We want a crop-spraying drone for contractors and larger farms who now spray by tractor and lose days to wet ground. It has to carry 40 kg of liquid, in a 40 L tank, and put out at least 14 L/min. A full tank should get six minutes in the air on one charge. It flies rows by itself, so it must follow the ground, see obstacles ahead and behind, and tell the operator how much liquid is left. If one motor quits, it must come down under control. Plan on 40,000 a year.

Crews work out of pickups. Ready to fly it may take up a 3.5 m square, but packed it must sit on 1.5 × 1.0 m of truck bed, and one person should be able to pack it without tools. Two people lift it, so no more than 60 kg with the battery in and the tank empty. Batteries get swapped by hand all day: 15 kg at most, no tools. Our field chargers are for 14-cell packs, 52.2 V nominal. Expect 5 to 45 °C, dust, pesticide and fertiliser on everything, and a hose-down every evening. A 3 g landing on level ground with a full tank shouldn't bend anything.

We do machining, sheet metal, welding, painting, board assembly and final assembly ourselves. Our regular suppliers cover castings of all kinds, forgings, stampings, extrusions, tube bending, moulded and thermoformed plastics, rubber, foam, composites, gears, springs, motors and electronics.

## Design

**What a full tank asks for**

The design mass is 52 kg with the battery, so it takes off at 92 kg, or 903 N. Three cases size most pieces: hover at that weight, full motor torque on one arm, and a 3 g landing, which puts about 680 N on each of four legs.

**Four places for eight rotors**

Eight separate 1,372 mm rotors in a ring need a space about 5 m across, well over 3.5 m. Four single rotors fit, but each motor then works twice as hard, and losing one loses the aircraft. I put two counter-rotating rotors on each of four arms. Lengthwise the lower rotors come closest, with centres about 1,413 mm apart, 41 mm more than a rotor's diameter, and the blade circles cover about 2.84 × 3.05 m.

Four discs give 5.9 m², so ideal hover power is 903^1.5 / √(2 × 1.225 × 5.9) = 7.1 kW. At an assumed 64% overall efficiency the pack delivers about 11 kW, some 215 A. Each motor then turns at an estimated 8.5 N m, against 10 rated and 15 peak.

**Motors and blades**

Each rotor is driven directly by a 100 × 33 mm outrunner, so there is no gearbox to seal. The bell runs on two 6805 bearings on a fixed 7075 spindle. Vanes under a plastic disc draw air through the stator carrier, between the coils and out of the bell.

The blades swing on 12 mm shouldered bolts, and rotation pulls them straight. Carbon lay-up is stiffer, but 640,000 blades a year suit moulding. A solid section in one shot would be up to 12 mm thick and prone to voids, so a spar is moulded first and the aerofoil over it, both in PA6-GF30. A blade of 0.27 kg centred 0.30 m out pulls 5.6 kN at 2,500 rpm; over the eye's 180 mm² that is 31 MPa on average. The peak at the bush and fatigue in damp nylon must be worked out before release.

**Arms that fold without going slack**

At peak torque an arm lifts about 400 N. The 50 × 46 carbon tube sees 400 × 635 / 3,480 = 73 MPa at the mouth of its socket. At the hinge, 310 N m across ears 60 mm apart puts 5.2 kN on the 10 mm bolt, or 66 MPa in shear.

A screwed collar over the joint would lock it too, but grit and worn threads leave play at the rotor. I use an over-centre lever with an adjustable M5 rod. Shut, its pivot lies 3 mm past the rod's line, and the lock squeezes two TPU buffers by 0.2 mm. The worst side load pulls the rod with (400 × sin 12.8° × 0.75 + 15) / 0.064 = 1.3 kN, or 90 MPa in its thread. A sprung catch over the lever's tongue is a second hold. The front arms fold rearward first; the rear hinges stand 129 mm higher, and their arms fold forward. Four cradles receive them.

**Two beams and two end frames**

A moulded carbon body would be lighter but slow to make at this volume, and a welded frame needs straightening before its hinge seats can be cut. Two 60 × 30 × 2 box beams slide onto 50 mm spigots of two forged 6061 end frames. One arm's lift, taken at the middle of the aircraft, bends a beam by 400 × 723 = 290 N m, or about 55 MPa. The frames carry the arm knuckles, legs, nose and tail. A dowel and a diamond pin locate each knuckle within 0.05 mm.

The skids are bent 26 × 1.5 tube. With 680 N on a foot and a 95 mm lever at the front knee, the tube reaches 97 MPa, against 240 at yield.

**A tank that is weighed but cannot leave**

The HDPE tank stands on three 50 kg load cells. Bolting it through them would spoil the reading: over 40 K it grows about 2 mm between the side cells, 350 mm apart. Instead, a welded peg on each flank stands in a retainer's 25 mm eye with 1.5 mm of lift. In steady flight they do not touch.

**From sump to spinning discs**

A boom with nozzles ties droplet size to pressure and has to fold as well. Two lances under the rear pods carry spinning discs, whose speed sets the droplets, and the rotors above push the spray down.

Each side has its own pump, driven by magnets through a closed can, so no shaft seal meets the chemical. At 7 L/min a side, 1.5 m of 6.4 mm hose loses about 0.4 bar; valve and fittings add to that. The impeller's rim runs at 17 m/s, worth roughly 1.5 bar. Throwing 7 L/min off a disc at 12,000 rpm takes up to 0.117 × 1,257 × 0.0345² = 0.18 N m, above the motor's rated 0.15, so full flow is flown nearer 9,000 rpm, at 0.13.

**Power across the hinges**

The pack drops between two guides onto a blade socket screwed to the rear frame. A power board feeds four arms, each with up to 74 A on AWG6 silicone wire; the front feeds run inside the beams. Each harness leaves through an elbow and bellows, crosses the hinge and keeps its slack in waves inside the tube. The rear arms also carry hose and atomizer leads. Controllers are potted and sit in the rotors' air.

One radar stands on the nose and one hangs between the rear legs, with stereo cameras in front. Two satellite antennas stand at the tail.

**What the volume decides**

At 40,000 aircraft, moulds and dies pay for nearly every shaped piece. Sockets, levers and carriers are A380 die castings, machined where they fit something. Covers are ASA, with draft and even walls. Knuckles, motor mounts and retainers are sawn from extrusions. The tank is blow moulded; neck, outlet, bosses and pegs are welded on. Motors, bearings, radars, cameras, valves, battery and carbon tubes are bought.

**Order of building and service**

The frame comes first, then landing gear, nose and tail electronics. Arms are built on the bench with their motors, hung, locked and wired. Covers, tank, blades, lances and battery follow. For service, four screws and two retainers free the tank once its lines are off; the strainer comes out behind a hand-turned cap.

**Against the brief**

- **Payload:** to be tested in flight. With 40 kg the estimate is 8.5 N m a motor, against 10 rated. Tank volume is to be checked on the first moulding, along with the flanks' bulge.
- **Six minutes:** to be tested. 80% of 30 Ah at 215 A, plus 13 A for spraying and electronics, gives 6.3; below about 60% efficiency the pack must grow.
- **14 L/min:** to be tested, with the discs slowed as above.
- **Ground, obstacles and liquid left:** equipped for, to be tested.
- **One motor out:** to be tested. With a full tank the partner would need about 17 N m and has 15, so the other arms must make up lift and counter-torque. The flight controller's way of sharing these has to be calculated before that flight.
- **Ready to fly:** met, 2.84 × 3.05 m within 3.5 m square.
- **Packed:** missed as drawn. It measures about 1.2 × 0.75 m over the pods, but the blades, as set for folding, spread about 1.5 m across. Angles that bring them inside 1.5 × 1.0 m, clear of arms and tank, have yet to be found. No tools are needed.
- **Mass:** met by the design mass of 52 kg, against 60; the pack is 12.1 kg, against 15, and lifts out by hand.
- **Chargers:** met, 14 cells at 52.2 V.
- **Chemicals, dust, washing and 45 °C:** to be tested.
- **3 g landing:** to be tested. If only two feet touch, the skid tube comes to about 200 of its 240 MPa, and it bends if one foot takes everything; surviving that needs a wall of over 3 mm. The front load cell sees about 485 N of its 490, which is the thinnest margin here, so it needs a higher rating or an overload stop.

Two more trade-offs are mine. Glass-filled nylon blades flex more than carbon ones, by an amount still to be calculated, and the wiring is sized for rated torque, not for eight motors at 4 kW, so the controllers need a current limit that isn't set yet.

design.py (build123d, millimetres) builds the pieces and their assembly, and ends with product, the parts list, where each made piece names the folder of its shop programs. Its other words: bodies: what moves as one, the first standing still; joins: how the copies of a body hold; joints: a tree, each at 0 in the pose drawn; stops: copies that meet at the end of a range; loops: pins that close a linkage; springs: their two ends; order: each copy with the way it comes from, and how far; show: about six seconds of the product at work; bends: pressed aside as the other moves; carries: the load of its use; yearly: how many are made in a year; spec: the ratings, loads, sizes and flows of such a product; drives: what moves each axis; tools: tool points with their payload; balances: it walks, flies, swims or balances; harnesses: wires and cables with their ends, holds and runs, cut to length; tolerances: datums, sizes and fits that matter, by piece. Part 1 of 6:

FILE: design.py
"""Coaxial crop-spraying multirotor: four folding arms, eight rotors, a 40 L tank and two spray lances. +x is the nose, +y the left side."""
from collections import namedtuple
from functools import cache
from math import acos, copysign, cos, degrees, pi, radians, sin, sqrt, tan

from build123d import *


SIDES = (1, -1)
WALL = 2.5  # moulded covers
DRAFT, SHUT_OFF, INSIDE_R = 1, 3.5, WALL / 2

# Frame. Body sizes run along the side beams, which fall toward the nose.
BODY_HEIGHT, BODY_PITCH = 560, 12
BEAM_Y, BEAM_W, BEAM_H, BEAM_WALL = 175, 30, 60, 2
BEAM_REAR, BEAM_FRONT = -208, 256
BEAM_SLOT, BEAM_SLOT_R, BEAM_SLOT_FROM_END = (70, 28), 12, 86
SPIGOT, SPIGOT_R, SPIGOT_STATIONS, SPIGOT_SCREW_Z = 50, 3, (16, 41), 19
SPIGOT_SECTION, SEAT_STOCK = (BEAM_W - 2 * BEAM_WALL - 0.06, BEAM_H - 2 * BEAM_WALL - 0.06), 1
TANK_STOP, FRONT_STOPS, SIDE_STOP_X = (16, 9.5), [(s * 38, -27) for s in SIDES], 12
FRAME_HALF, FRAME_TOP, FRAME_DRAFT = 208, 33, 1.5
FRONT_WEB, FRONT_CORNER, FRONT_BAY = 28, 88, 108
REAR_FACE, BATTERY_BAY, BAY_HALF = -296, -254, 150
TUNNEL_Y, TUNNEL = 128, (29, 43)  # cable way through each frame corner
CRADLE_FRONT, CRADLE_REAR, CRADLE_OFFSET, CRADLE_SCREWS = 172, -98, 53.5, (-21, -4)
LOAD_CELL_X, LOAD_CELL_H, LOAD_CELL_PITCH, TANK_PAD = -36, 6.5, 44, (30, 16, 2.5)
LOAD_CELL_SCREWS = [(s * LOAD_CELL_PITCH / 2, 0) for s in SIDES]
# A peg on each flank of the tank stands in a retainer's eye: it holds the tank down, and its play leaves all the weight on the load cells
TANK_PEG, TANK_PEG_FLANGE, TANK_PEG_Z, TANK_LIFT = (18, 11, 14), (60, 40, 2.5), 3, 1.5  # the peg's outside, bore and height
RETAINER_X, RETAINER_W, RETAINER_REACH, RETAINER_LEG, RETAINER_FOOT = 115, 36, 27, (3, 49), (5, 12)  # thickness and end of leg and foot
RETAINER_EYE, RETAINER_SEAT, RETAINER_SCREWS = 25, 9.4, [(5, s * 10) for s in SIDES]  # the seats take the heads of M4 rivet nuts
RIVET_NUT_D, RIVET_NUT_HEAD, SUNK_HEAD = 6, 1, 8.96

# Arms. Arm sizes start at the hinge: x runs outward, y toward the lock.
Arm = namedtuple("Arm", "hinge heading rise hinge_roll pod_roll length fold lever_swing stow")
FRONT_ARM = Arm((288, 220, 483), 56.5, 0.7, -4.8, 8, 750, 122, 192.1, 50)
REAR_ARM = Arm((-237, 220, 612), 127, -2.5, -8, -8, 775, 125.5, 195.5, -35)
TUBE_D, TUBE_WALL, TUBE_Y, TUBE_START = 50, 2, 25, 64
BOND = 0.2  # play for the adhesive, on diameter
KNUCKLE_BACK, KNUCKLE_FRONT, KNUCKLE_HALF, KNUCKLE_WALL = -26, 30, 26, 8
KNUCKLE_ENDS, KNUCKLE_MITRES = (-11, 69), (6, 18)
KNUCKLE_SCREWS = [(y, z) for y in (20, 48) for z in (-11, 11)]
KNUCKLE_DOWELS, DOWEL = (9, 53), (5, 14)
FRICTION_T, EAR_TOP, EAR_TIP, EAR_FLAT, SOCKET_END = 1, 33.5, -15, 12, 140
EAR_GAP = KNUCKLE_HALF + FRICTION_T
HINGE_D, HINGE_HEAD, HINGE_SHANK, HINGE_THREAD = 10, (16, 6.4), (9.95, 2 * EAR_TOP - 2), 15
ANCHOR, LEVER_PIVOT, ROD_SHAFT, TIP_PIN, KEEPER = (21, 64), (42, 67), (106, 64), (126, 63), (152, 60)  # the shut lever's pivot lies 3 past the rod's line
FORK_FLOOR, STOP_GAP, BUFFER, BUFFER_AT = 32, 0.25, (14, 6, 2.2), (43, 22)  # the lock squeezes two buffers by 0.2
COLLAR_RIB, TONGUE_END, TONGUE_TOP, CATCH_HALF, CATCH_SWING = 55, 154, 70.5, 7.5, 28
CATCH_SPRING, CATCH_SPRING_X, CATCH_SPRING_SEAT = (6, 0.6, 12), 163, COLLAR_RIB - 2  # outside, wire, fitted length
RIVET_D, RIVET_HEAD, SLEEVE_R, SOCKET_RIVET_X, MOUNT_RIVET_X = 4, 7.5, 27.5, 118, -16
LEVER_HALF, LEVER_LUG, LEVER_REST, ANCHOR_D, ROD_SHAFT_D, PIVOT_D, PIN_PLAY = 17.8, 8, 56.5, 12, 10, 8, 0.05
ARM_MAGNET, ARM_MAGNET_SIZE, DETECTOR_REACH, DETECTOR_TAIL = (-7, 32), (6, 2), 40, 10
COLLAR_START, COLLAR_END, COLLAR_LUG = 141, 176, 12
HOSE_ENTRY, HOSE_SLANT = 44, 40

# Pods. Pod sizes start where the rotor axis meets the tube's.
MOUNT_LENGTH, MOUNT_HALF, MOUNT_TOP, MOUNT_BORE = 64, 30, 50, 22
MOTOR_SCREWS = [(x, y) for x in (-19, 19) for y in (-19, 19)]
MOTOR_PINS = [(-25, 0), (25, 0)]
STATOR_D, STATOR_BORE, STATOR_Z, STATOR_H = 100, 72, 70, 33
PHASE_LEADS = (-41, 17, STATOR_Z - 11)
BELL_D, BELL_Z, BELL_T, YOKE_BORE = 110, 107, 4, 105.2
SPINDLE_D, SPINDLE_BORE, SPINDLE_TOP, LANCE_SPINDLE_TOP = 25, 19, 130, 178
BEARING_D, BEARING_W, BEARING_Z = 37, 7, (84, 118)  # 6805
BEARING_SEAT, WAVE_WASHER = BEARING_D - 0.02, (0.8, 0.6)  # N7; free and fitted height
CLIP_Z = BEARING_Z[1] + BEARING_W + WAVE_WASHER[1]
ROTOR_D, BLADE_PIVOT, BLADE_Z, ROOT_T, WASHER_T, CONING, BLADE_FOLD = 1372, 38, 130, 12, 1, 1.3, 117
ROOT_D, BLADE_BUSH, BOLT_PILOT = 29, (14, 12), 3
GATE_FLAT, GATE_LEVEL, GATE_STUB, SPAR_GATE = 0.2, -0.3, 0.1, (3.5, 2.5)
SPAR_EYE, SPAR_END, SPAR_MIDDLE, SPAR_WIDTH, SPAR_DEPTH = 20, 350, 0.38, 0.6, 0.5  # the last three are shares of a section
BOSS_TOP, CLAMP_Z, CLAMP_T = BLADE_Z - ROOT_T / 2 - WASHER_T, BLADE_Z + ROOT_T / 2 + WASHER_T, 5
DISC_D, FAN_H, DISC_SCREWS = 134, 3, [(s * 15, s * 29) for s in SIDES]
BELL_VENT_D, BELL_VENTS = 16, [(40 * cos(radians(a)), s * 40 * sin(radians(a))) for a in (36, 90, 144) for s in SIDES]
# from the pivot, chord, pitch angle, thickness
BLADE_ROWS = [(7, 24, 0, 11.4), (20, 28, 2, 11.4), (40, 34, 10, 10.8), (75, 49, 19, 9.4), (130, 74, 20, 8.2), (195, 88, 17.5, 7.6),
              (280, 82, 14, 6.8), (400, 66, 11, 5.3), (520, 51, 9, 3.7), (ROTOR_D / 2 - BLADE_PIVOT, 36, 7.5, 2.2)]
ROTOR_ANGLES = (-14, 42, 75, 60, -14, 117, 76, -21)  # upper and lower rotor of each arm, from the nose
ROTOR_HANDS = (1, -1, -1, 1, 1, -1, -1, 1)  # 1 turns anticlockwise from above
# The belt's lower and upper crease: height on the axis, rise outboard in degrees, radius, reach and half width of the bumper's flat
GUARD_CREASES = [(-41, 10, 71, 92, 21), (35, -3, 75, 97, 25)]
GUARD_RIM_D, GUARD_HALF, GUARD_BLENDS, GUARD_CORNERS = 121, 73, (12, 9), (13, 22, 55)  # flat, corner and cheek end at these angles from outboard
GUARD_COLLAR, GUARD_PANEL = (-76, 38, 61), (-39, -16, -36, 29)  # the collar's end, half height and half width
GUARD_BORE, GUARD_SCREWS = 113, [(-26, -46), (-26, 46)]
ESC_X, ESC_Y, ESC_L, ESC_W, ESC_H, LENS_SEAT = -128, 42, 124, 56, 10, 14
ESC_BOARD_Z, POTTING_Z, SWITCH_H = 3, 0.3, 2.3
LINK_CAPACITOR, LINK_CAPACITORS = (12.5, 40), [(-9, s * 7) for s in SIDES]
SUPPLY_X, SUPPLY_SOCKET, PHASE_X, PHASE_SOCKET, SOCKET_MOUTH, PLUG_BACK = -20.5, (16, 24), 42, (12, 30), -4, -13
SUPPLY_PINS, PHASE_PINS, ESC_PIN_D = [(2, -5.5), (2, 5.5)], [(0, y) for y in (-10, 0, 10)], 4
ESC_SCREWS = [(x, y) for x in (-51, 54) for y in (-20, 20)]
FIN_COUNT, FIN_PITCH, FIN_TOP, LENS_H = 11, 7.5, 19, 4
BRACKET_SCREWS, BRACKET_BOSSES, CLAMP_GAP = [(-163, -32), (-163, 32)], (15, 5), 0.25
WIRE_SLOT_X = -128
BOARD_T, POWER_BOARD_T = 1.6, 2

# Lances, in pod sizes
LANCE_TOP, LANCE_HALF, HEAD_X, HEAD_TOP, HEAD_D, HEAD_H, FLARE_D = -148, 19, -70, -320, 54, 66, 80
LANCE_SCREWS, LANCE_CLAMP, LANCE_BOSS = [(-28, -214), (-40, -280), (-80, -296)], [(-18, -158), (18, -158)], 8
VALVE_TOP, VALVE_D, VALVE_H, VALVE_WAIST = -222, 24, 52, (-23.5, -27.5)
FEED_SLANT, FEED_LENGTH = 45, 48
SMALL_MOTOR_D, SMALL_MOTOR_H, ATOMIZER_MOTOR_H, SMALL_MOTOR_SCREWS = 42, 24, 32, [(0, -12.5), (0, 12.5)]

# Landing gear. The skid's corners lie in its own leaning plane.
SKID_D, SKID_WALL, SKID_BEND, SKID_Y, SKID_LEAN, FOOT_T = 26, 1.5, 52, 228, 7, 2.5
SKID_PATH = [(309, 428), (360, 121), (325, 0), (226, 0), (118, 81), (-205, 81), (-318, 0), (-440, 0), (-447, 111), (-279, 548)]
FOOT_X, FOOT_L = (264, -363), 38
CROSSBAR_D, TEE_HEIGHTS, TEE_GAP = 20, (250, 226), 16
TEE_SCREWS = [(21, -24), (21, 24), (44, 0)]
LEG_SCREWS, LEG_FLANGE, LEG_DEPTH, LEG_BOLT = (28, 47), 5, 48, 22
RADAR_D, RADOME_H, RADAR_BAND, RADAR_SCREWS = 108, 125, 20, [(0, -44), (0, 44)]
FRONT_RADAR, REAR_RADAR_Y, REAR_RADAR_DROP = (381, 0, 587), 88, 74

# Nose, in body sizes
NOSE_SEAM, NOSE_TOP, NOSE_SPLIT, NOSE_FLOOR, TUB_HALF = 463, 89, 33, -40, 149
DECK_SCREWS = [(x, s * 74) for x in (302, 412) for s in SIDES]
SHELL_SCREWS = [(358, s * 161) for s in SIDES]
COVER_SCREW, COVER_HOOKS, CELL_NOTCH = (157, 62), [(s * 107, -55.8) for s in SIDES], -10
STEREO_Y, STEREO_Z, STEREO_X = 64, 101, 446
LAMP_AT, LAMP_PITCH, CHEEK = (495.5, 108, 63), 32, 0.3
TRAY_X, TRAY_Z, TRAY_LUGS = 429, 2, [(s * 107, z) for s in SIDES for z in (-23, 23)]
CABLE_BOARD, CABLE_BOARD_SCREWS = (190, 56), [(x, z) for x in (-90, 0, 90) for z in (-23, 23)]
ANTENNA_AT, GIMBAL_X, GIMBAL_Z = (405, 108), 446, -100
GIMBAL_SCREWS = [(436, -14), (436, 22)]
# x, y, length, width, height
MODULES = {"Avionics": (355, 0, 96, 66, 30), "Radio": (350, 68, 80, 50, 22), "Spray": (350, -68, 80, 50, 22)}
MODULE_Z = NOSE_FLOOR + 10
ELBOW_SCREWS, ELBOW_MOUTH, ELBOW_ANGLE, ELBOW_BORE, WINDOW_D, BELLOWS_L = [(-22, -11), (-22, 11)], (24, 0, 19), 30, 25, 34, 28

# Tail and battery
POWER_BOARD_Z, POWER_BOARD_GAP = 606, 8
POWER_BOARD_SCREWS = [(-100, -12), (100, -12), (-48, 34), (48, 34)]
TAIL_END, TAIL_TOP, TAIL_FLOOR, TAIL_ROUND = -416, 702, 547, 20
TAIL_SCREWS = [(s * y, z) for y, z in ((98, 641), (70, 574)) for s in SIDES]
TAIL_SEAM, LID_GASKET = -378, (2.5, 2)  # the gasket free and squeezed
LID_SCREW_X, LID_SEATS, LID_LUG = TAIL_SEAM + 8, {1: (111, 684), -1: (45, 552)}, (4, 7)  # y and z of the upper and the lower screws
RTK_AT, RTK_DECK_SCREWS = (-282, 160, 692), [(62, 70), (62, 112)]
BATTERY_X, BATTERY_L, BATTERY_HALF, BATTERY_Z, BATTERY_TOP = -174, 152, 122, 430, 676
BATTERY_NOSE, SOCKET_FLOOR, SOCKET_TOP, SOCKET_HALF, SOCKET_FOOT = 672, 656.5, 670.5, 42, 4  # the pack stands on the guides, clear of the socket
CONTACT, CONTACT_H, CONTACT_PITCH, CONTACT_ROW = (24, 3), 22, 36, 58
LATCH_X, LATCH_T, LATCH_HALF, LATCH_ROOT, LATCH_BARB, LATCH_SWING = BATTERY_X - BATTERY_L / 2, 0.8, 15, 560, 639, 6
LATCH_FOOT, LATCH_TAB = 20, BATTERY_TOP + 28
POWER_PLUG, POWER_SOCKET_H, POWER_PLUG_H, POWER_PINS, POWER_PIN_D = (13, 25), 14, 28, [(0, s * 6.25) for s in SIDES], 7
CONTACTS = [(-278, s * CONTACT_PITCH / 2) for s in SIDES]

# Tank and pumps
TANK_WALL, TANK_ROUND, TANK_BACK, TANK_CHANNEL = 3, 14, -72, -48
NECK_AT, NECK_LEAN, NECK_D, NECK_H, NECK_PITCH, CAP_SKIRT = (10, 122, 192), 10, 104, 34, 4, 16
SUMP_AT, SUMP_SLOPE, PUMP_OFFSET = (-20, 0, 290), 35, 52
PORT_D, PORT_THREAD, PORT_PITCH, PORT_L = 26, 34, 2, 36
VOLUTE_Z, VOLUTE_TOP, OUTLET_R, CASE_Z, CASE_TOP, PUMP_FOOT = 58, 72, 40, 75.5, 127, (29, 104)
PUMP_SCREWS, OUTLET_SCREW = [(29 * cos(radians(a)), 29 * sin(radians(a))) for a in (60, 180, 300)], (OUTLET_R + 9.5, 0)
TANK_BOSS_H, METER_Z, METER_PITCH, TANK_MODULE_AT, TANK_MODULE_PITCH = 9, 402, 56, (86, 556), 64
TANK_MODULE_SIZE, GAUGE_D, GAUGE_HOLE, GROMMET_LIP = (52, 40, 14), 12, 16, 2
UNION_THREAD, UNION_L, BARB_D, HOSE_BORE = (8, 6), 13, 7.6, 5.5

# Electrics: each socket's family, its nets from pin 1, and its place on the board
VOLTS, MOTOR_AMPS, PHASE_AMPS, LANCE_AMPS = 52.2, 37, 41, 4  # at the drives' rated torque
CAN1, CAN2, CAN3, VIDEO, STEREO = "CAN1H CAN1L", "CAN2H CAN2L", "CAN3H CAN3L", "VIDEO_P VIDEO_N", "STEREO_P STEREO_N"
THROTTLES = [f"PWM{2 * k + 1} PWM{2 * k + 2}" for k in range(4)]
OUTLETS = {"J2": (14, -2), "J3": (-14, -2), "J4": (-40, -2), "J5": (40, -2)}
POWER_SOCKETS = {"J6": ("XH", "VAUX GND VRADAR2 +5V", (-78, 10)), "J7": ("GH", f"{CAN1} {CAN2} {CAN3} LOCK3 LOCK4 {THROTTLES[2]} {THROTTLES[3]}", (68, 12)),
                 "J8": ("Micro-Fit", f"VPUMP GND {CAN3}", (-61, 12)), "J9": ("PH", f"VRADAR2 GND {CAN2}", (-84, -13)),
                 "J10": ("GH", f"{CAN1} {THROTTLES[2]}", (-72, -2)), "J11": ("GH", f"{CAN1} {THROTTLES[3]}", (72, -2)),
                 "J12": ("GH", "+5V GND LOCK3", (-96, 1)), "J13": ("GH", "+5V GND LOCK4", (96, 1)),
                 "J14": ("Micro-Fit", f"VLANCE1 GND {CAN3}", (-60, -12)), "J15": ("Micro-Fit", f"VLANCE2 GND {CAN3}", (60, -12))}
NOSE_SOCKETS = {"J1": ("XH", POWER_SOCKETS["J6"][1], (60, 15)), "J2": ("GH", POWER_SOCKETS["J7"][1], (-62, 15)),
                "J3": ("PH", f"+12V GND {CAN1} {CAN2} LOCK1 LOCK2 LOCK3 LOCK4 LAMP_ON {VIDEO} {STEREO}", (-19, 15)), "J4": ("PH", f"VRADIO GND {CAN2}", (44, 15)),
                "J5": ("PH", f"VSPRAY GND {CAN2} {CAN3}", (-44, 15)), "J6": ("PH", f"VRADAR1 GND {CAN2}", (14, 15)), "J7": ("GH", f"VGIMBAL GND {VIDEO}", (-10, -18)),
                "J8": ("GH", f"{CAN1} {THROTTLES[0]}", (-88, 6)), "J9": ("GH", f"{CAN1} {THROTTLES[1]}", (88, 6)),
                "J10": ("GH", "+5V GND LOCK1", (-77, 15)), "J11": ("GH", "+5V GND LOCK2", (77, 15)), "J12": ("GH", "VLAMP LAMP", (74, -14)), "J13": ("GH", "VLAMP LAMP", (-74, -14)),
                "J14": ("GH", f"+5V GND {STEREO} GND", (10.6, -18)), "J15": ("GH", " ".join(THROTTLES), (29, 15))}


# Places
def at(place, x=0, y=0, z=0):
    return (place * Pos(x, y, z)).position


def way(place, x=0, y=0, z=0):
    return (at(place, x, y, z) - place.position).normalized()


def facing(point, normal, x_dir=None):
    """A place at point whose z is normal, and whose x lies nearest to x_dir."""
    z = Vector(normal).normalized()
    return Plane(origin=point, x_dir=None if x_dir is None else Vector(x_dir) - z * Vector(x_dir).dot(z), z_dir=z).location


FLIP = Rot(180, 0, 0)
BODY = Pos(0, 0, BODY_HEIGHT) * Rot(0, BODY_PITCH, 0)
FRONT_FRAME, REAR_FRAME = BODY * Pos(BEAM_FRONT, 0, 0), BODY * Pos(BEAM_REAR, 0, 0) * Rot(0, 0, 180)
ON_FRAME = Pos(0, 0, FRAME_TOP) * Rot(0, FRAME_DRAFT, 0)
# Arms 1 to 4: front right, front left, rear left, rear right. Arms 2 and 4 take the same root pieces upside down.
CORNERS = [(FRONT_ARM, -1, 0), (FRONT_ARM, 1, 180), (REAR_ARM, 1, 0), (REAR_ARM, -1, 180)]
ARMS = [Pos(a.hinge[0], s * a.hinge[1], a.hinge[2]) * Rot(0, 0, s * a.heading) * Rot(0, -a.rise, 0) * Rot(s * a.hinge_roll + flip, 0, 0) for a, s, flip in CORNERS]
UPRIGHT = [Rot(flip, 0, 0) for a, s, flip in CORNERS]
PODS = [arm * Pos(a.length, TUBE_Y, 0) * Rot(flip + s * (a.pod_roll - a.hinge_roll), 0, 0) for arm, (a, s, flip) in zip(ARMS, CORNERS)]
MOTORS = [pod * Rot(flip, 0, 0) for pod in PODS for flip in (0, 180)]
SPUN = [PODS[k // 2] * Rot(0, 0, angle - CORNERS[k // 2][1] * CORNERS[k // 2][0].heading) for k, angle in enumerate(ROTOR_ANGLES)]
ROTORS = [spun * Rot(180 * (k % 2), 0, 0) for k, spun in enumerate(SPUN)]
BLADES = [spun * Rot(0, 0, turn) * Pos(BLADE_PIVOT, 0, BLADE_Z * SIDES[k % 2]) for k, spun in enumerate(SPUN) for turn in (0, 180)]
ESCS = [motor * Pos(ESC_X, ESC_Y, 0) * Rot(-90, 0, 0) for motor in MOTORS]
ROD_WAY = Vector(ROD_SHAFT) - Vector(ANCHOR)
HEADS = [pod * Pos(HEAD_X, 0, HEAD_TOP) * FLIP for pod in PODS[2:]]
FEED = Pos(12, 0, 60) * Rot(0, 90 + FEED_SLANT, 0)
SKIDS = {s: Pos(0, s * SKID_Y, SKID_D / 2 + FOOT_T) * Rot(s * SKID_LEAN, 0, 0) for s in SIDES}


def on_leg(arm, side, height=None):
    """A place on a leg, at its top or at a height in the skid's plane: z up the leg, x inboard."""
    top, knee = (Vector(x, 0, z) for x, z in (SKID_PATH[:2] if arm is FRONT_ARM else SKID_PATH[:-3:-1]))
    point = top if height is None else knee + (top - knee) * ((height - knee.Z) / (top.Z - knee.Z))
    return facing(at(SKIDS[side], *point), way(SKIDS[side], *(top - knee)), way(SKIDS[side], y=-side) if height is None else (0, -side, 0))


LEGS = [on_leg(a, s) for a, s, flip in CORNERS]
TEES = [on_leg(a, s, TEE_HEIGHTS[a is REAR_ARM]) for a, s, flip in CORNERS]
TEE_BRANCH = Rot(0, -6.7, 0)
CROSSBAR_HALVES = [round(tee.position.Y, 1) for tee in TEES[1:3]]
CROSSBARS = [facing((tee.position.X, 0, tee.position.Z), (0, 1, 0), way(tee, y=1)) for tee in TEES[1:3]]
RADARS = [Pos(FRONT_RADAR), facing(CROSSBARS[1].position + Vector(0, REAR_RADAR_Y, -REAR_RADAR_DROP), (0, -1, 0), (0, 0, 1))]
CRADLES = [BODY * facing((x, s * (BEAM_Y + BEAM_W / 2), 0), (up * s, 0, 0), (0, s, 0))
           for x, up, s in ((CRADLE_FRONT, -1, -1), (CRADLE_FRONT, -1, 1), (CRADLE_REAR, 1, 1), (CRADLE_REAR, 1, -1))]
ELBOWS = [*(BODY * facing((408, s * (TUB_HALF - 0.6), 3), (0, s, -0.02), (-1, 0, 0)) for s in (-1, 1)),
          *(facing((-341, s * 139.7, 602), (-0.14, s, 0), (1, 0, 0)) for s in SIDES)]
MOUTH = Pos(ELBOW_MOUTH) * Rot(0, 90 - ELBOW_ANGLE, 0)
LAMPS = [facing((LAMP_AT[0], s * LAMP_AT[1], LAMP_AT[2]), (1, s * CHEEK, 0), (0, 1, 0)) for s in SIDES]
TRAY = facing((TRAY_X, 0, TRAY_Z), (1, 0, 0.01), (0, 1, 0))
TUB_BACK = facing((BEAM_FRONT + FRONT_WEB, 0, NOSE_SPLIT), (1, 0, 0.02), (0, 1, 0))
TUB_SCREWS = [TUB_BACK * Pos(s * 38, z, 0) for s in SIDES for z in (-11, -58)]
POWER_BOARD = facing((REAR_FACE - POWER_BOARD_GAP, 0, POWER_BOARD_Z), (-1, 0, 0), (0, -1, 0))
LID_SCREWS = [facing((LID_SCREW_X, s * y, z), (0, 0, up), (1, 0, 0)) for up, (y, z) in LID_SEATS.items() for s in SIDES]
ARM_MAGNETS = [arm * Pos(*ARM_MAGNET) * up * Pos(0, 0, EAR_TOP) for arm, up in zip(ARMS, UPRIGHT)]
DETECTOR_SEATS = [frame * ON_FRAME * Pos(x, s * y, 0) for frame, x, y in ((FRONT_FRAME, 58, 158), (REAR_FRAME, 33, 172)) for s in (-1, 1)]
DETECTORS = [facing(at(seat), way(seat, z=1), at(magnet) - at(seat)) for seat, magnet in zip(DETECTOR_SEATS, ARM_MAGNETS)]
LOAD_CELLS = [*(BODY * Pos(LOAD_CELL_X, s * BEAM_Y, BEAM_H / 2) for s in SIDES), FRONT_FRAME * ON_FRAME * Pos(10, 0, 0) * Rot(0, 0, 90)]
NECK = BODY * Pos(NECK_AT) * Rot(-NECK_LEAN, 0, 0)
SUMP = facing(SUMP_AT, (-cos(radians(SUMP_SLOPE)), 0, -sin(radians(SUMP_SLOPE))), (0, 0, 1))
CROSS = SUMP * Pos(0, 0, PUMP_OFFSET)
PUMPS = [facing(CROSS.position, (0, s, 0), way(SUMP, z=1)) for s in SIDES]
VOLUTES = [pump * Rot(0, 0, s * 120) for pump, s in zip(PUMPS, SIDES)]
PORTS = [*PUMPS, CROSS * FLIP]
METER = facing((TANK_CHANNEL - TANK_BOSS_H, 0, METER_Z), (-1, 0, 0), (0, -1, 0))
TANK_MODULE = facing((TANK_BACK - TANK_BOSS_H, *TANK_MODULE_AT), (-1, 0, 0), (0, -1, 0))
TANK_BOSSES = [*(METER * Pos(s * METER_PITCH / 2, 0, -TANK_BOSS_H) for s in SIDES), *(TANK_MODULE * Pos(s * TANK_MODULE_PITCH / 2, 0, -TANK_BOSS_H) for s in SIDES),
               *(SUMP * Pos(PUMP_FOOT[0], s * PUMP_FOOT[1], 0) for s in SIDES)]
GAUGE = SUMP * Pos(52, -80, 0)


# Sketches and features
CUT, KEEP = Mode.SUBTRACT, Mode.INTERSECT
ACROSS = Plane.XZ  # sketch x and z; levels run toward -y
ALONG = Plane.YZ  # sketch y and z; levels run toward +x


def outline(points, radius=0):
    """A polygon with rounded corners; a point's third number is its own radius."""
    if sum(a[0] * b[1] - a[1] * b[0] for a, b in zip(points, [*points[1:], points[0]])) < 0:
        points = points[::-1]
    with BuildSketch() as sketch:
        Polygon(*[p[:2] for p in points], align=None)
        for x, y, r in ((*p, radius)[:3] for p in points):
            if r:
                fillet(sketch.vertices().sort_by_distance((x, y, 0))[0], r)
    return sketch.sketch


def both_sides(points):
    """The points and their mirror images in the sketch's x axis."""
    return [*points, *((p[0], -p[1], *p[2:]) for p in reversed(points) if p[1])]


def left_and_right(points):
    """The points and their mirror images in the sketch's y axis."""
    return [*points, *((-p[0], *p[1:]) for p in reversed(points) if p[0])]


def oblong(x0, x1, y0, y1, radius=0):
    return outline([(x0, y0), (x1, y0), (x1, y1), (x0, y1)], radius)


def panel(length, width, radius=0, spots=((0, 0),)):
    with BuildSketch() as sketch:
        with Locations(*spots):
            if 2 * radius >= min(length, width):
                SlotOverall(max(length, width), min(length, width), rotation=90 * (width > length))
            elif radius:
                RectangleRounded(length, width, radius)
            else:
                Rectangle(length, width)
    return sketch.sketch


def discs(d, *spots):
    with BuildSketch() as sketch:
        with Locations(*(spots or [(0, 0)])):
            Circle(d / 2)
    return sketch.sketch


def hexagon(across_flats):
    with BuildSketch() as sketch:
        RegularPolygon(across_flats / 2, 6, major_radius=False)
    return sketch.sketch


def around(shape, count):
    with BuildSketch() as sketch:
        with PolarLocations(0, count):
            add(shape)
    return sketch.sketch


def prism(sketch, start, end, draft=0, on=Plane.XY):
    """The sketch extruded from level start to level end of a plane, narrowing by the draft."""
    with BuildPart() as feature:
        extrude(sketch, abs(end - start), taper=draft)
        if end < start:
            mirror(about=Plane.XY, mode=Mode.REPLACE)
    return feature.part.moved(Location(on) * Pos(0, 0, start))


def pad(sketch, start, end, draft=0, on=Plane.XY, mode=Mode.ADD):
    add(prism(sketch, start, end, draft, on), mode=mode)


def pocket(sketch, start, end, draft=0, on=Plane.XY):
    pad(sketch, start, end, draft, on, CUT)


def cupped(sketch, start, end, radius, draft=DRAFT, on=Plane.XY, mode=Mode.ADD):
    """A pad or pocket whose far edges are rounded."""
    with BuildPart(mode=Mode.PRIVATE) as feature:
        pad(sketch, start, end, draft)
        fillet(feature.edges().group_by(Axis.Z)[-1 if end > start else 0], radius)
    add(feature.part.moved(Location(on)), mode=mode)


def parted(sketch, low, parting, high, draft=DRAFT, on=Plane.XY, mode=Mode.ADD):
    """A pad that narrows both ways from its parting line."""
    add(prism(sketch, parting, low, draft, on) + prism(sketch, parting, high, draft, on), mode=mode)


def spun(profile, on=Plane.XY):
    """A profile of (radius, level) revolved about a plane's normal."""
    with BuildPart() as feature:
        revolve(Plane.XZ * outline(profile), Axis.Z)
    return feature.part.moved(Location(on))


def turned(profile, on=Plane.XY, mode=Mode.ADD):
    add(spun(profile, on), mode=mode)


def ring(outside, bore, start, end, on=Plane.XY, mode=Mode.ADD):
    turned([(bore / 2, start), (outside / 2, start), (outside / 2, end), (bore / 2, end)], on, mode)


def trim(point, normal):
    """Cuts off all that lies beyond a plane."""
    split(bisect_by=Plane(point, z_dir=normal), keep=Keep.BOTTOM)


def other_side(facets):
    return [((n[0], -n[1], n[2]), (p[0], -p[1], p[2])) for n, p in facets]


def symmetric(facets):
    return facets + other_side([(n, p) for n, p in facets if n[1]])


def faceted(facets, radius, inset=0):
    """The body behind facets (outward normal, point), with all edges rounded and its faces in a fixed order; inset gives the room inside a wall."""
    with BuildPart() as body:
        Box(2400, 2400, 2400)
        for normal, point in facets:
            trim(Vector(point) - Vector(normal).normalized() * radius, normal)
    core = body.part.solid()
    if radius <= inset:
        return core
    return Solid(Shell(core.offset_3d([], radius - inset).faces().sort_by(Axis((0, 0, 0), (1, 2, 3)))))


def creases(part, hollow):
    """The edges at which two faces meet at an angle: the hollow ones, or the others."""
    normals = {}
    for face in part.faces():
        for edge in face.edges():
            normals.setdefault(edge, []).append(face.normal_at(edge @ 0.5))
    return [edge for edge, pair in normals.items() if pair[0].get_angle(pair[-1]) > 5 and part.solid().is_inside(edge @ 0.5 + (pair[0] - pair[-1]).normalized() * 0.2) == hollow]


# Holes that are drilled: the same lists go to the machines
Bore = namedtuple("Bore", "place d depth tap tap_depth ream sink", defaults=(0, 0, False, 0))
PITCH = {3: 0.5, 4: 0.7, 5: 0.8, 6: 1, 8: 1.25, 10: 1.5}
BOLT_RUN_OUT, BOLT_KEY, BOLT_KEY_DEPTH = 1.5, 5, 3.5
TAP_DRILL = {3: 2.5, 4: 3.3, 5: 4.2, 6: 5, 8: 6.8}
PILOT, SMALL_PILOT = 2.3, 1.7  # for thread-forming screws of 2.9 and 2.2


def tapped(place, size, depth):
    return Bore(place, TAP_DRILL[size], depth + 3 * PITCH[size] + 0.3 * size, size, depth)


def drill(bores):
    """Each hole starts at its place and runs down that place's z to the drill's tip."""
    tools = []
    for b in bores:
        thread = [(b.tap / 2, 0.5), (b.tap / 2, -b.tap_depth), (b.d / 2, -b.tap_depth)] if b.tap else [(b.d / 2, 0.5)]
        mouth = [(b.sink / 2 + 0.5, 0.5), (b.d / 2, (b.d - b.sink) / 2)] if b.sink else thread
        tools.append(spun([(0, 0.5), *mouth, (b.d / 2, (0 if b.ream else 0.3 * b.d) - b.depth), (0, -b.depth)], b.place))
    add(tools, mode=CUT)


# Arm hinge and lock
TUBE_AXIS = Plane((0, TUBE_Y, 0), (0, 1, 0), (1, 0, 0))
KNUCKLE_SECTION = both_sides([(KNUCKLE_BACK, KNUCKLE_HALF, 1), (KNUCKLE_FRONT - 4, KNUCKLE_HALF), (KNUCKLE_FRONT, KNUCKLE_HALF - 0.8, 0.5),
                              (KNUCKLE_FRONT, KNUCKLE_HALF - KNUCKLE_WALL, 1), (KNUCKLE_BACK + KNUCKLE_WALL, KNUCKLE_HALF - KNUCKLE_WALL, 1.5)])
KNUCKLE_HOLES = [Bore(Pos(0, 0, KNUCKLE_HALF), HINGE_D, 60, ream=True), Bore(Pos(*ANCHOR, KNUCKLE_HALF), ANCHOR_D, 60, ream=True),
                 *(Bore(facing((KNUCKLE_BACK, y, z), (-1, 0, 0)), 6.6, 12) for y, z in KNUCKLE_SCREWS),
                 *(Bore(facing((KNUCKLE_BACK, y, 0), (-1, 0, 0)), DOWEL[0], 12, ream=True) for y in KNUCKLE_DOWELS)]


def rivet_hole(place):
    return Bore(place, RIVET_D + 0.1, 10, sink=RIVET_HEAD)


SOCKET_RIVET_HOLES = [rivet_hole(facing((SOCKET_RIVET_X, TUBE_Y, s * SLEEVE_R), (0, 0, s))) for s in SIDES]
MOUNT_RIVET_HOLES = [rivet_hole(facing((MOUNT_RIVET_X, s * MOUNT_HALF, 0), (0, s, 0))) for s in SIDES]


def make_knuckle():
    with BuildPart() as knuckle:
        pad(outline(KNUCKLE_SECTION), 30, -100, on=ACROSS)
        for end, mitre, out in zip(KNUCKLE_ENDS, KNUCKLE_MITRES, (-1, 1)):
            trim((0, end, 0), (-out * tan(radians(mitre)), out, 0))
        drill(KNUCKLE_HOLES)
    return knuckle.part


def make_friction_plate():
    with BuildPart() as plate:
        pad(outline([(-11, -11, 9), (KNUCKLE_FRONT, -7), (KNUCKLE_FRONT, 50), (-11, 22)], 3), 0, FRICTION_T)
        pocket(discs(10.3), 0, FRICTION_T)
    return plate.part


def fork_core():
    return prism(outline(both_sides([(-50, EAR_GAP + 0.55), (FORK_FLOOR, EAR_GAP - 0.8)])), 20, -60, on=ACROSS)


SOCKET_PANEL = (-10, 56, -3, 22)
LEDGE_POCKET, LEDGE_FLOOR = (36, 59, 39, 52), 22  # cores out the ledge behind each buffer


def socket_panel():
    """The sunk panel on each ear, with two ribs from the hinge bolt's boss."""
    with BuildSketch() as plan:
        add(oblong(*SOCKET_PANEL, 4))
        Circle(12, mode=CUT)
        for angle in (35, 85):
            Rectangle(90, 3, rotation=angle, mode=CUT)
    floor = outline([(-20, EAR_TOP - 0.8), (KNUCKLE_FRONT - 4, EAR_TOP - 0.8), (TUBE_START, 29.4), (TUBE_START, 40), (-20, 40)])
    return prism(plan.sketch, 28, 38) & prism(floor, 20, -60, on=ACROSS)


@cache
def socket_casting():
    with BuildPart() as socket:
        parted(outline(both_sides([(EAR_TIP, EAR_TOP + 0.75), (KNUCKLE_FRONT - 4, EAR_TOP + 0.75, 30), (TUBE_START, 31)]), 3), 14, -TUBE_Y, -57, on=ACROSS)
        pad(outline([(-16, -13, 14), (12, -13, 10), (22, -7, 10), (70, -7), (70, 56), (35, 56), (30.5, 54.6), (10, 54.6, 10), (-16, 38, 10)]), -40, 40, mode=KEEP)
        turned([(0, TUBE_START - 2), (29.5, TUBE_START - 2), (29, 110, 1), (SLEEVE_R, 111), (SLEEVE_R, SOCKET_END), (0, SOCKET_END)], TUBE_AXIS)
        add([socket_panel(), socket_panel().mirror(Plane.XY)], mode=CUT)
        # fork, open stop, and the cable room between the buffers' ledges
        add(fork_core(), mode=CUT)
        pad(oblong(50.4, 54.5, -26.5, 26.5), 33, KNUCKLE_FRONT, 3, ALONG)
        pocket(outline(both_sides([(-1, 25.5), (35.5, 25.5), (35.5, 18.5), (50.2, 18.5)]), 2), FORK_FLOOR - 1, TUBE_START - 4, 2, ALONG)
        for s in SIDES:
            pocket(oblong(*LEDGE_POCKET, 3), s * (EAR_TOP + 1), s * LEDGE_FLOOR, 3)
        fillet([edge for edge in socket.edges() if all(abs(abs(v.Z) - LEDGE_FLOOR) < 0.01 for v in edge.vertices())], 1.5)
        turned([(0, 55), (21, 55), (21.5, TUBE_START + 0.4), (23.3, TUBE_START + 0.4), (24.8, SOCKET_END + 1), (0, SOCKET_END + 1)], TUBE_AXIS, CUT)
        # lever lugs and the pad that the shut lever lies on
        for s in SIDES:
            lug = prism(oblong(30, 54, s * (LEVER_HALF - 0.1), s * (LEVER_HALF + LEVER_LUG + 0.1)), -52, -78, DRAFT, ACROSS)
            add(lug & prism(outline([(32.5, 52), (34, 75, 7.5), (50, 75, 7.5), (53, 52)]), -40, 40))
        pad(oblong(70, 78, -16, 16, 2), -48.5, -LEVER_REST, 2, ACROSS)
        # star of ribs on the hinge side
        for s in SIDES:
            for corner in ([(37, 3), (45, 3), (37, 24)], [(59, 3), (51, 3), (59, 24)], [(40, 28), (48, 7), (56, 28)]):
                pocket(outline([(x, s * z) for x, z in corner], 1), 7.5, 4.5, 5, ACROSS)
    return socket.part


SOCKET_HOLES = [Bore(Pos(0, 0, EAR_TOP), HINGE_D, 76, ream=True), Bore(Pos(*LEVER_PIVOT, LEVER_HALF + LEVER_LUG), PIVOT_D, 60, ream=True), *SOCKET_RIVET_HOLES,
                *(Bore(Pos(*ARM_MAGNET) * turn * Pos(0, 0, EAR_TOP), ARM_MAGNET_SIZE[0] + 0.1, 3.85) for turn in (Pos(), FLIP))]


def hose_entry(side):
    return Bore(Pos(HOSE_ENTRY, TUBE_Y - 10, -side * 30) * Rot(0, side * (90 + HOSE_SLANT) + 90, 0) * Pos(0, 0, 14), 14, 52)


def make_arm_socket(hose_side=0):
    with BuildPart() as socket:
        add(socket_casting())
        pocket(oblong(-20, KNUCKLE_FRONT + STOP_GAP, -20, 60), -EAR_GAP, EAR_GAP)
        for s in SIDES:
            pocket(oblong(-20, EAR_FLAT, -20, 60), s * EAR_TOP, s * 40)
        pocket(discs(TUBE_D + BOND), TUBE_START, SOCKET_END + 1, on=TUBE_AXIS)
        drill(SOCKET_HOLES + [hose_entry(hose_side)] * abs(hose_side))
    return socket.part


def make_left_rear_socket():
    return make_arm_socket(1)


def make_right_rear_socket():
    return make_arm_socket(-1)


def make_arm_buffer():
    with BuildPart() as buffer:
        pad(panel(*BUFFER[:2], 1), 0, BUFFER[2])
    return buffer.part


def make_hinge_bolt():
    """Its plain shank runs through both flanges of the knuckle and into the far ear."""
    (flats, high), (shank, grip), r = HINGE_HEAD, HINGE_SHANK, HINGE_D / 2
    with BuildPart() as bolt:
        pad(hexagon(flats), 0, high)
        turned([(0, 0), (shank / 2, 0), (shank / 2, -grip), (r, -grip), (r, -grip - HINGE_THREAD), (0, -grip - HINGE_THREAD)])
        ring(HINGE_D + 1, HINGE_D - 0.65 * PITCH[HINGE_D], -grip, -grip - BOLT_RUN_OUT, mode=CUT)
        pocket(hexagon(BOLT_KEY), high, high - BOLT_KEY_DEPTH)
    return bolt.part


LEVER_BACK, LEVER_BRIDGE = [(132, 72), (114, 79), (92, 79), (56, 74.5), (34.5, 74.5)], (69.5, 79.5)
LEVER_HOLES = [*(tapped(Pos(*LEVER_PIVOT, 0) * Rot(flip, 0, 0) * Pos(0, 0, LEVER_HALF), 6, 11) for flip in (0, 180)),
               Bore(Pos(*ROD_SHAFT, 16), ROD_SHAFT_D, 38, ream=True), Bore(Pos(*TIP_PIN, 14), 4, 32)]


def lever_channel():
    walls = prism(outline(both_sides([(25, 9.7), (52, 9.7), (60, 11), (85, 11), (116, 8.8), (140, 8.8)])), -50, -80, 2, ACROSS)
    return walls & prism(outline([(20, 45), (145, 45), (145, 69), *((x, y - 3) for x, y in LEVER_BACK[:-1]), (20, 71.5)]), -20, 20)


def lever_window():
    """The slot through which the rod swings out, widened over the bridge."""
    x0, x1 = LEVER_BRIDGE
    return prism(outline(both_sides([(25, 3.3), (x0 - 0.5, 3.3), (x0 - 0.5, 10.8), (x1 + 0.5, 10.8), (x1 + 0.5, 3.3), (127, 3.3)]), 0.5), -LEVER_REST - 3, -85, -1.5, ACROSS)


def lever_casting():
    with BuildPart() as lever:
        parted(outline(both_sides([(30, LEVER_HALF), (85, LEVER_HALF), (116, 13), (132, 13)])), -50, -LEVER_PIVOT[1], -82, 1.5, ACROSS)
        pad(outline([(34.5, 59.5, 7.4), (60, 59.5, 5), (68, LEVER_REST, 3), (134, LEVER_REST), (134, 71.2), *((*p, 7.4) for p in LEVER_BACK[1:])]), -20, 20, mode=KEEP)
        add(lever_channel(), mode=CUT)
        pad(oblong(*LEVER_BRIDGE, -12, 12), -LEVER_REST - 3, -LEVER_REST, 2, ACROSS)
        add(lever_window(), mode=CUT)
    return lever.part


def make_lock_lever():
    with BuildPart() as lever:
        add(lever_casting())
        drill(LEVER_HOLES)
    return lever.part


def make_lock_tip():
    """The lever's tongue. Its root bears on the floor of the lever's channel on both sides of the pin."""
    with BuildPart() as tip:
        parted(outline([(121.5, 58.8), (134, 58.8), (134, 68.15), (121.5, 73)], 1), -7.9, 0, 7.9)
        parted(outline([(132, 61), (145, TONGUE_TOP - 4, 3), (TONGUE_END - 2, TONGUE_TOP - 4), (TONGUE_END, TONGUE_TOP - 2), (TONGUE_END, TONGUE_TOP), (143, TONGUE_TOP, 3), (132, 66)], 0.5),
               -CATCH_HALF, 0, CATCH_HALF)
        pocket(discs(4, TIP_PIN), -9, 9)
        pocket(discs(2.4, (126, 68.2)), -9, 9)
        pocket(panel(2, 4, 1, [(131, 63.5)]), -9, 9)
    return tip.part


def make_safety_catch():
    """Hooks over the tongue, straight above its own pivot; the closing tongue cams it aside, and a thumb on its tail frees it."""
    (x, y), (outside, wire, fitted) = KEEPER, CATCH_SPRING
    hook, back, tail = TONGUE_TOP + 0.2, TONGUE_END + 0.5, CATCH_SPRING_SEAT + fitted
    with BuildPart() as catch:
        parted(outline([(x - 8, COLLAR_RIB - 0.1), (x - 4, y - 4.4, 5), (x + 4.4, y - 4.4, 4), (x + 4.4, tail, 2), (x + 21, tail), (x + 21, tail + 3, 1),
                        (back + 4, tail + 3, 1), (back + 4, hook + 5, 1.5), (x + 3, hook + 5), (x - 1, hook + 1), (x - 1, hook), (back, hook, 0.8), (back, y + 4.4, 1),
                        (x - 3, y + 4.4, 3), (x - 8, COLLAR_RIB + 2)]), -CATCH_HALF, 0, CATCH_HALF)
        pad(discs(outside - 2 * wire - 0.6, (CATCH_SPRING_X, 0)), -tail - 0.5, 1.5 - tail, on=ACROSS)
        pocket(discs(4.2, KEEPER), -9, 9)
    return catch.part


def make_catch_spring():
    outside, wire, fitted = CATCH_SPRING
    with BuildPart() as spring:
        ring(outside, outside - 2 * wire, 0, fitted)
    return spring.part


GRINDING_STOCK = 0.25
ANCHOR_HALF, ANCHOR_HOLES = KNUCKLE_HALF - 0.5, [tapped(facing((ANCHOR_D / 2 + GRINDING_STOCK, 0, 0), (1, 0, 0)), 5, ANCHOR_D + 2)]
ROD_SHAFT_HALF, ROD_SHAFT_HOLES = 15, [Bore(facing((ROD_SHAFT_D / 2 + GRINDING_STOCK, 0, 0), (1, 0, 0)), 5.2, ROD_SHAFT_D + 4)]


def make_anchor_pin():
    with BuildPart() as pin:
        Cylinder((ANCHOR_D - PIN_PLAY) / 2, 2 * ANCHOR_HALF)
        drill(ANCHOR_HOLES)
    return pin.part


def make_rod_shaft():
    with BuildPart() as pin:
        Cylinder((ROD_SHAFT_D - PIN_PLAY) / 2, 2 * ROD_SHAFT_HALF)
        drill(ROD_SHAFT_HOLES)
    return pin.part


COLLAR_HOLES = [Bore(Pos(*KEEPER, COLLAR_LUG), 4.2, 28), Bore(facing((CATCH_SPRING_X, COLLAR_RIB, 0), (0, 1, 0)), 6.5, COLLAR_RIB - CATCH_SPRING_SEAT + 0.3 * CATCH_SPRING[0])]

def collar_moulding():
    x, r = KEEPER[0], TUBE_D / 2
    with BuildPart() as collar:
        parted(discs(TUBE_D + 6.5), COLLAR_START, x, COLLAR_END, on=TUBE_AXIS)
        for s in SIDES:
            parted(oblong(20, 41, s * (COLLAR_LUG - 4), s * COLLAR_LUG, 1.5), x - 8, x, x + 8, on=TUBE_AXIS)
        parted(oblong(20, COLLAR_RIB - TUBE_Y, -5.5, 5.5, 1), COLLAR_START, x, COLLAR_END, on=TUBE_AXIS)  # the catch stops on this rib both ways
        turned([(0, COLLAR_START), (r + 0.15, COLLAR_START), (r + 0.05, x), (r + 0.3, COLLAR_END), (0, COLLAR_END)], TUBE_AXIS, CUT)
    return collar.part


def make_lock_collar():
    with BuildPart() as collar:
        add(collar_moulding())
        drill(COLLAR_HOLES)
    return collar.part


def make_arm_tube(k):
    """The rivet holes at its two ends set the pod's place and roll."""
    arm = CORNERS[k][0]
    with BuildPart() as tube:
        ring(TUBE_D, TUBE_D - 2 * TUBE_WALL, TUBE_START - arm.length, MOUNT_LENGTH / 2, ALONG)
        pocket(panel(64, 24, 12, [(WIRE_SLOT_X, 0)]), -30, 30, on=ACROSS)
        if arm is REAR_ARM:
            pocket(panel(36, 22, 11, [(-6, 0)]), 0, -30)  # hose and leads to the lance
        drill([*MOUNT_RIVET_HOLES, *(rivet_hole(PODS[k].inverse() * ARMS[k] * hole.place) for hole in SOCKET_RIVET_HOLES)])
    return tube.part


# Pod
MOUNT_SECTION = left_and_right([(MOUNT_HALF, -MOUNT_TOP, 2), (MOUNT_HALF, MOUNT_TOP, 2)])
MOUNT_HOLES = MOUNT_RIVET_HOLES + [bore for turn in (Rot(0, 0, 0), FLIP) for bore in (
    Bore(turn * Pos(0, 0, MOUNT_TOP), MOUNT_BORE, 36),
    *(tapped(turn * Pos(x, y, MOUNT_TOP), 4, 10) for x, y in MOTOR_SCREWS),
    *(Bore(turn * Pos(x, y, MOUNT_TOP), 4.2, 7) for x, y in MOTOR_PINS),
    *(tapped(turn * facing((x, MOUNT_HALF, z), (0, 1, 0)), 3, 8) for x, z in GUARD_SCREWS))]


def mount_profile():
    with BuildSketch() as profile:
        add(outline(MOUNT_SECTION))
        add(outline(left_and_right([(11, -46), (14, -42), (27.5, -42), (27.5, 42), (14, 42), (11, 46)]), 1.5), mode=CUT)
        Circle(TUBE_D / 2 + 3)
        Rectangle(2 * MOUNT_HALF, 30)
        Circle((TUBE_D + BOND) / 2, mode=CUT)
    return profile.sketch


def make_motor_mount():
    with BuildPart() as mount:
        pad(mount_profile(), -MOUNT_LENGTH / 2, MOUNT_LENGTH / 2, on=ALONG)
        drill(MOUNT_HOLES)
    return mount.part


CARRIER_FLOOR, STATOR_TOP = MOUNT_TOP + 4, STATOR_Z + STATOR_H
CARRIER_VENTS = [Bore(Rot(0, 0, 60 * k + 30) * facing((38.5, 0, CARRIER_FLOOR + 7), (1, 0, 0)), 10, 10) for k in range(6)]


def carrier_casting():
    with BuildPart() as carrier:
        turned([(15, MOUNT_TOP), (38.3, MOUNT_TOP), (37.9, STATOR_Z + 0.4), (37, STATOR_Z + 0.4), (36.4, STATOR_TOP), (34, STATOR_TOP), (32.8, CARRIER_FLOOR, 1.5),
                (17, CARRIER_FLOOR, 1.5), (16, BEARING_Z[0] - 2), (14.3, BEARING_Z[0] - 1.5), (14.2, BEARING_Z[0] + 0.4), (11.2, BEARING_Z[0] + 0.4),
                (12.2, MOUNT_TOP + 2), (14.8, MOUNT_TOP + 2)])
        pad(oblong(35, 38.6, -5, 5), MOUNT_TOP, CARRIER_FLOOR, DRAFT)  # land for the gate
        pad(discs(4, *MOTOR_PINS), MOUNT_TOP, MOUNT_TOP - 3, 3)
        pocket(discs(4.8, *MOTOR_SCREWS), MOUNT_TOP, CARRIER_FLOOR + 0.5, 3)
    return carrier.part


def make_stator_carrier():
    with BuildPart() as carrier:
        add(carrier_casting())
        ring(90, STATOR_BORE - 0.06, STATOR_Z, STATOR_TOP, mode=CUT)
        pocket(discs(SPINDLE_D), MOUNT_TOP, STATOR_TOP)
        pocket(discs(32), BEARING_Z[0], STATOR_TOP)
        drill(CARRIER_VENTS)
    return carrier.part


CLIP_GROOVE, GROOVE_Z = (23.9, 1.3), CLIP_Z - 0.1  # DIN 471, 25 x 1.2
LANCE_GROOVE = (LANCE_SPINDLE_TOP - 14, LANCE_SPINDLE_TOP - 10)


def spindle_profile(top):
    """From the flange up: press seat, bearing seat and lead-in."""
    r, seat = SPINDLE_D / 2 - 0.005, SPINDLE_D / 2 + 0.03
    return [(14.5, MOUNT_TOP), (14.5, MOUNT_TOP + 2), (seat, MOUNT_TOP + 2), (seat, BEARING_Z[0] - 2), (r, BEARING_Z[0] - 1), (r, top - 0.6), (r - 0.6, top)]


def make_spindle(top=SPINDLE_TOP):
    with BuildPart() as spindle:
        turned([(SPINDLE_BORE / 2, MOUNT_TOP), *spindle_profile(top), (SPINDLE_BORE / 2, top)])
        ring(30, CLIP_GROOVE[0], GROOVE_Z, GROOVE_Z + CLIP_GROOVE[1], mode=CUT)
        if top > SPINDLE_TOP:
            ring(30, SPINDLE_D - 2, *LANCE_GROOVE, mode=CUT)
    return spindle.part


def make_lance_spindle():
    return make_spindle(LANCE_SPINDLE_TOP)


def make_stator():
    with BuildPart() as stator:
        ring(STATOR_D, STATOR_BORE, STATOR_Z, STATOR_TOP)
        ring(95, 80, STATOR_Z - 3, STATOR_TOP + 3)  # end windings
        pocket(around(oblong(41, 51, -1, 1), 36), STATOR_Z - 3, STATOR_TOP + 3)  # air passes between the coils
        pad(panel(6, 17, 2.5), STATOR_Z - 2, PHASE_LEADS[2], on=facing((*PHASE_LEADS[:2], 0), (0, 0, 1), PHASE_LEADS))  # a boot keeps the leads off the bell
    return stator.part


def make_magnet_ring():
    with BuildPart() as magnets:
        ring(YOKE_BORE, STATOR_D + 1, STATOR_Z, STATOR_TOP)
        ring(BELL_D, YOKE_BORE, STATOR_Z - 2, BELL_Z)
    return magnets.part


PIVOTS = [(-BLADE_PIVOT, 0), (BLADE_PIVOT, 0)]
BELL_TOP = BELL_Z + BELL_T
BELL_HOLES = [*(tapped(Pos(*p, BOSS_TOP - BOLT_PILOT), 8, 16) for p in PIVOTS), *(tapped(Pos(*p, BELL_TOP), 3, 5.5) for p in DISC_SCREWS),
              *(Bore(Pos(*p, BELL_TOP), BELL_VENT_D, 10) for p in BELL_VENTS)]
BELL_WAIST, BELL_HUB = 34, 46


def bell_forging():
    with BuildPart() as bell:
        turned([(0, BEARING_Z[0] - 1), (21, BEARING_Z[0] - 1, 1.5), (22.5, BELL_Z, 3), (48.5, BELL_Z), (49, BELL_Z - 3), (55.5, BELL_Z - 3), (56, BELL_Z + 2), (55.8, BELL_TOP),
                (22.5, BELL_TOP, 1), (21, CLAMP_Z + 1, 1.5), (0, CLAMP_Z + 1)])
        pad(panel(2 * BLADE_PIVOT + 25, 25, 12.5), BELL_TOP, BOSS_TOP + 1.2, 3)
        for end in (BEARING_Z[0] - 1, CLAMP_Z + 1):
            pocket(discs(32), end, BELL_Z + 2, 3.3)
    return bell.part


def make_bell():
    r, low, high = BEARING_SEAT / 2, *BEARING_Z
    with BuildPart() as bell:
        add(bell_forging())
        turned([(0, low - 2), (30, low - 2), (30, low), (r + 0.5, low), (r, low + 0.5), (r, low + BEARING_W), (BELL_WAIST / 2, low + BEARING_W), (BELL_WAIST / 2, high),
                (r, high), (r, CLAMP_Z - 0.5), (r + 0.5, CLAMP_Z), (30, CLAMP_Z), (30, CLAMP_Z + 2), (0, CLAMP_Z + 2)], mode=CUT)
        ring(120, YOKE_BORE - 0.1, BELL_Z - 4, BELL_Z, mode=CUT)
        ring(120, BELL_D, BELL_Z, BELL_TOP, mode=CUT)
        ring(120, BELL_HUB, BOSS_TOP, CLAMP_Z, mode=CUT)
        pocket(discs(BLADE_BUSH[1], *PIVOTS), BOSS_TOP, BOSS_TOP - BOLT_PILOT)
        drill(BELL_HOLES)
    return bell.part


DISC_Z = BELL_TOP + FAN_H


def make_rotor_disc():
    """The motor's fan: it draws air from the carrier's holes through the stator and the bell's vents, and throws it out under its rim."""
    r = DISC_D / 2
    with BuildPart() as disc:
        turned([(20, DISC_Z), (r - 2.2, DISC_Z), (r - 2, DISC_Z - 4), (r, DISC_Z - 4), (r - 0.3, DISC_Z + 2, 1.5), (20, DISC_Z + 2)])
        pad(around(oblong(38, r - 1.5, -0.6, 0.6), 16), DISC_Z, BELL_TOP, DRAFT)
        pad(discs(51) + discs(7, *DISC_SCREWS), DISC_Z, BELL_TOP)
        for opening in (panel(2 * BLADE_PIVOT + 26.5, 26.5, 13.25), discs(48)):
            pocket(opening, BELL_TOP, DISC_Z + 2, 0.6)
        pocket(discs(3.4, *DISC_SCREWS), BELL_TOP, DISC_Z + 2)
    return disc.part


CLAMP_TOP, RING_R, RING_GROOVE = CLAMP_Z + CLAMP_T + 2, 9, 1.55
CLAMP_HOLES = [Bore(Pos(*p, CLAMP_Z + CLAMP_T), BLADE_BUSH[1], 11, ream=True) for p in PIVOTS]


def clamp_casting():
    with BuildPart() as clamp:
        pad(outline(both_sides([(-BLADE_PIVOT, 11), (0, 25, 24), (BLADE_PIVOT, 11)])), CLAMP_Z, CLAMP_Z + CLAMP_T, 3)
        pad(discs(26, *PIVOTS), CLAMP_Z, CLAMP_TOP, 3)
        pad(discs(44), CLAMP_Z, CLAMP_TOP, 3)
        pad(discs(BEARING_D - 0.2), CLAMP_Z, CLAMP_Z - 2, 5)
        pocket(discs(28), CLAMP_TOP, CLAMP_Z - 2, 3)
        pocket(discs(19.5, *PIVOTS), CLAMP_TOP, CLAMP_Z + CLAMP_T, 6)
        for pivot in PIVOTS:  # an O-ring in each groove presses the washers on the blade
            turned([(RING_R - 1.4, 0), (RING_R + 1.5, 0), (RING_R + 1.3, RING_GROOVE), (RING_R - 1.2, RING_GROOVE)], Pos(*pivot, CLAMP_Z), CUT)
    return clamp.part


def make_blade_clamp():
    with BuildPart() as clamp:
        add(clamp_casting())
        drill(CLAMP_HOLES)
    return clamp.part


HUB_CAP_BORE = [(11.2, -10.3), (11, 0)]


def make_hub_cap():
    with BuildPart() as cap:
        turned([(0, 2), (18.5, 2, 1), (19, 0), (14, 0), (13.5, -9), (14.2, -9), (13.2, -10.3), *HUB_CAP_BORE, (0, 0)])
    return cap.part
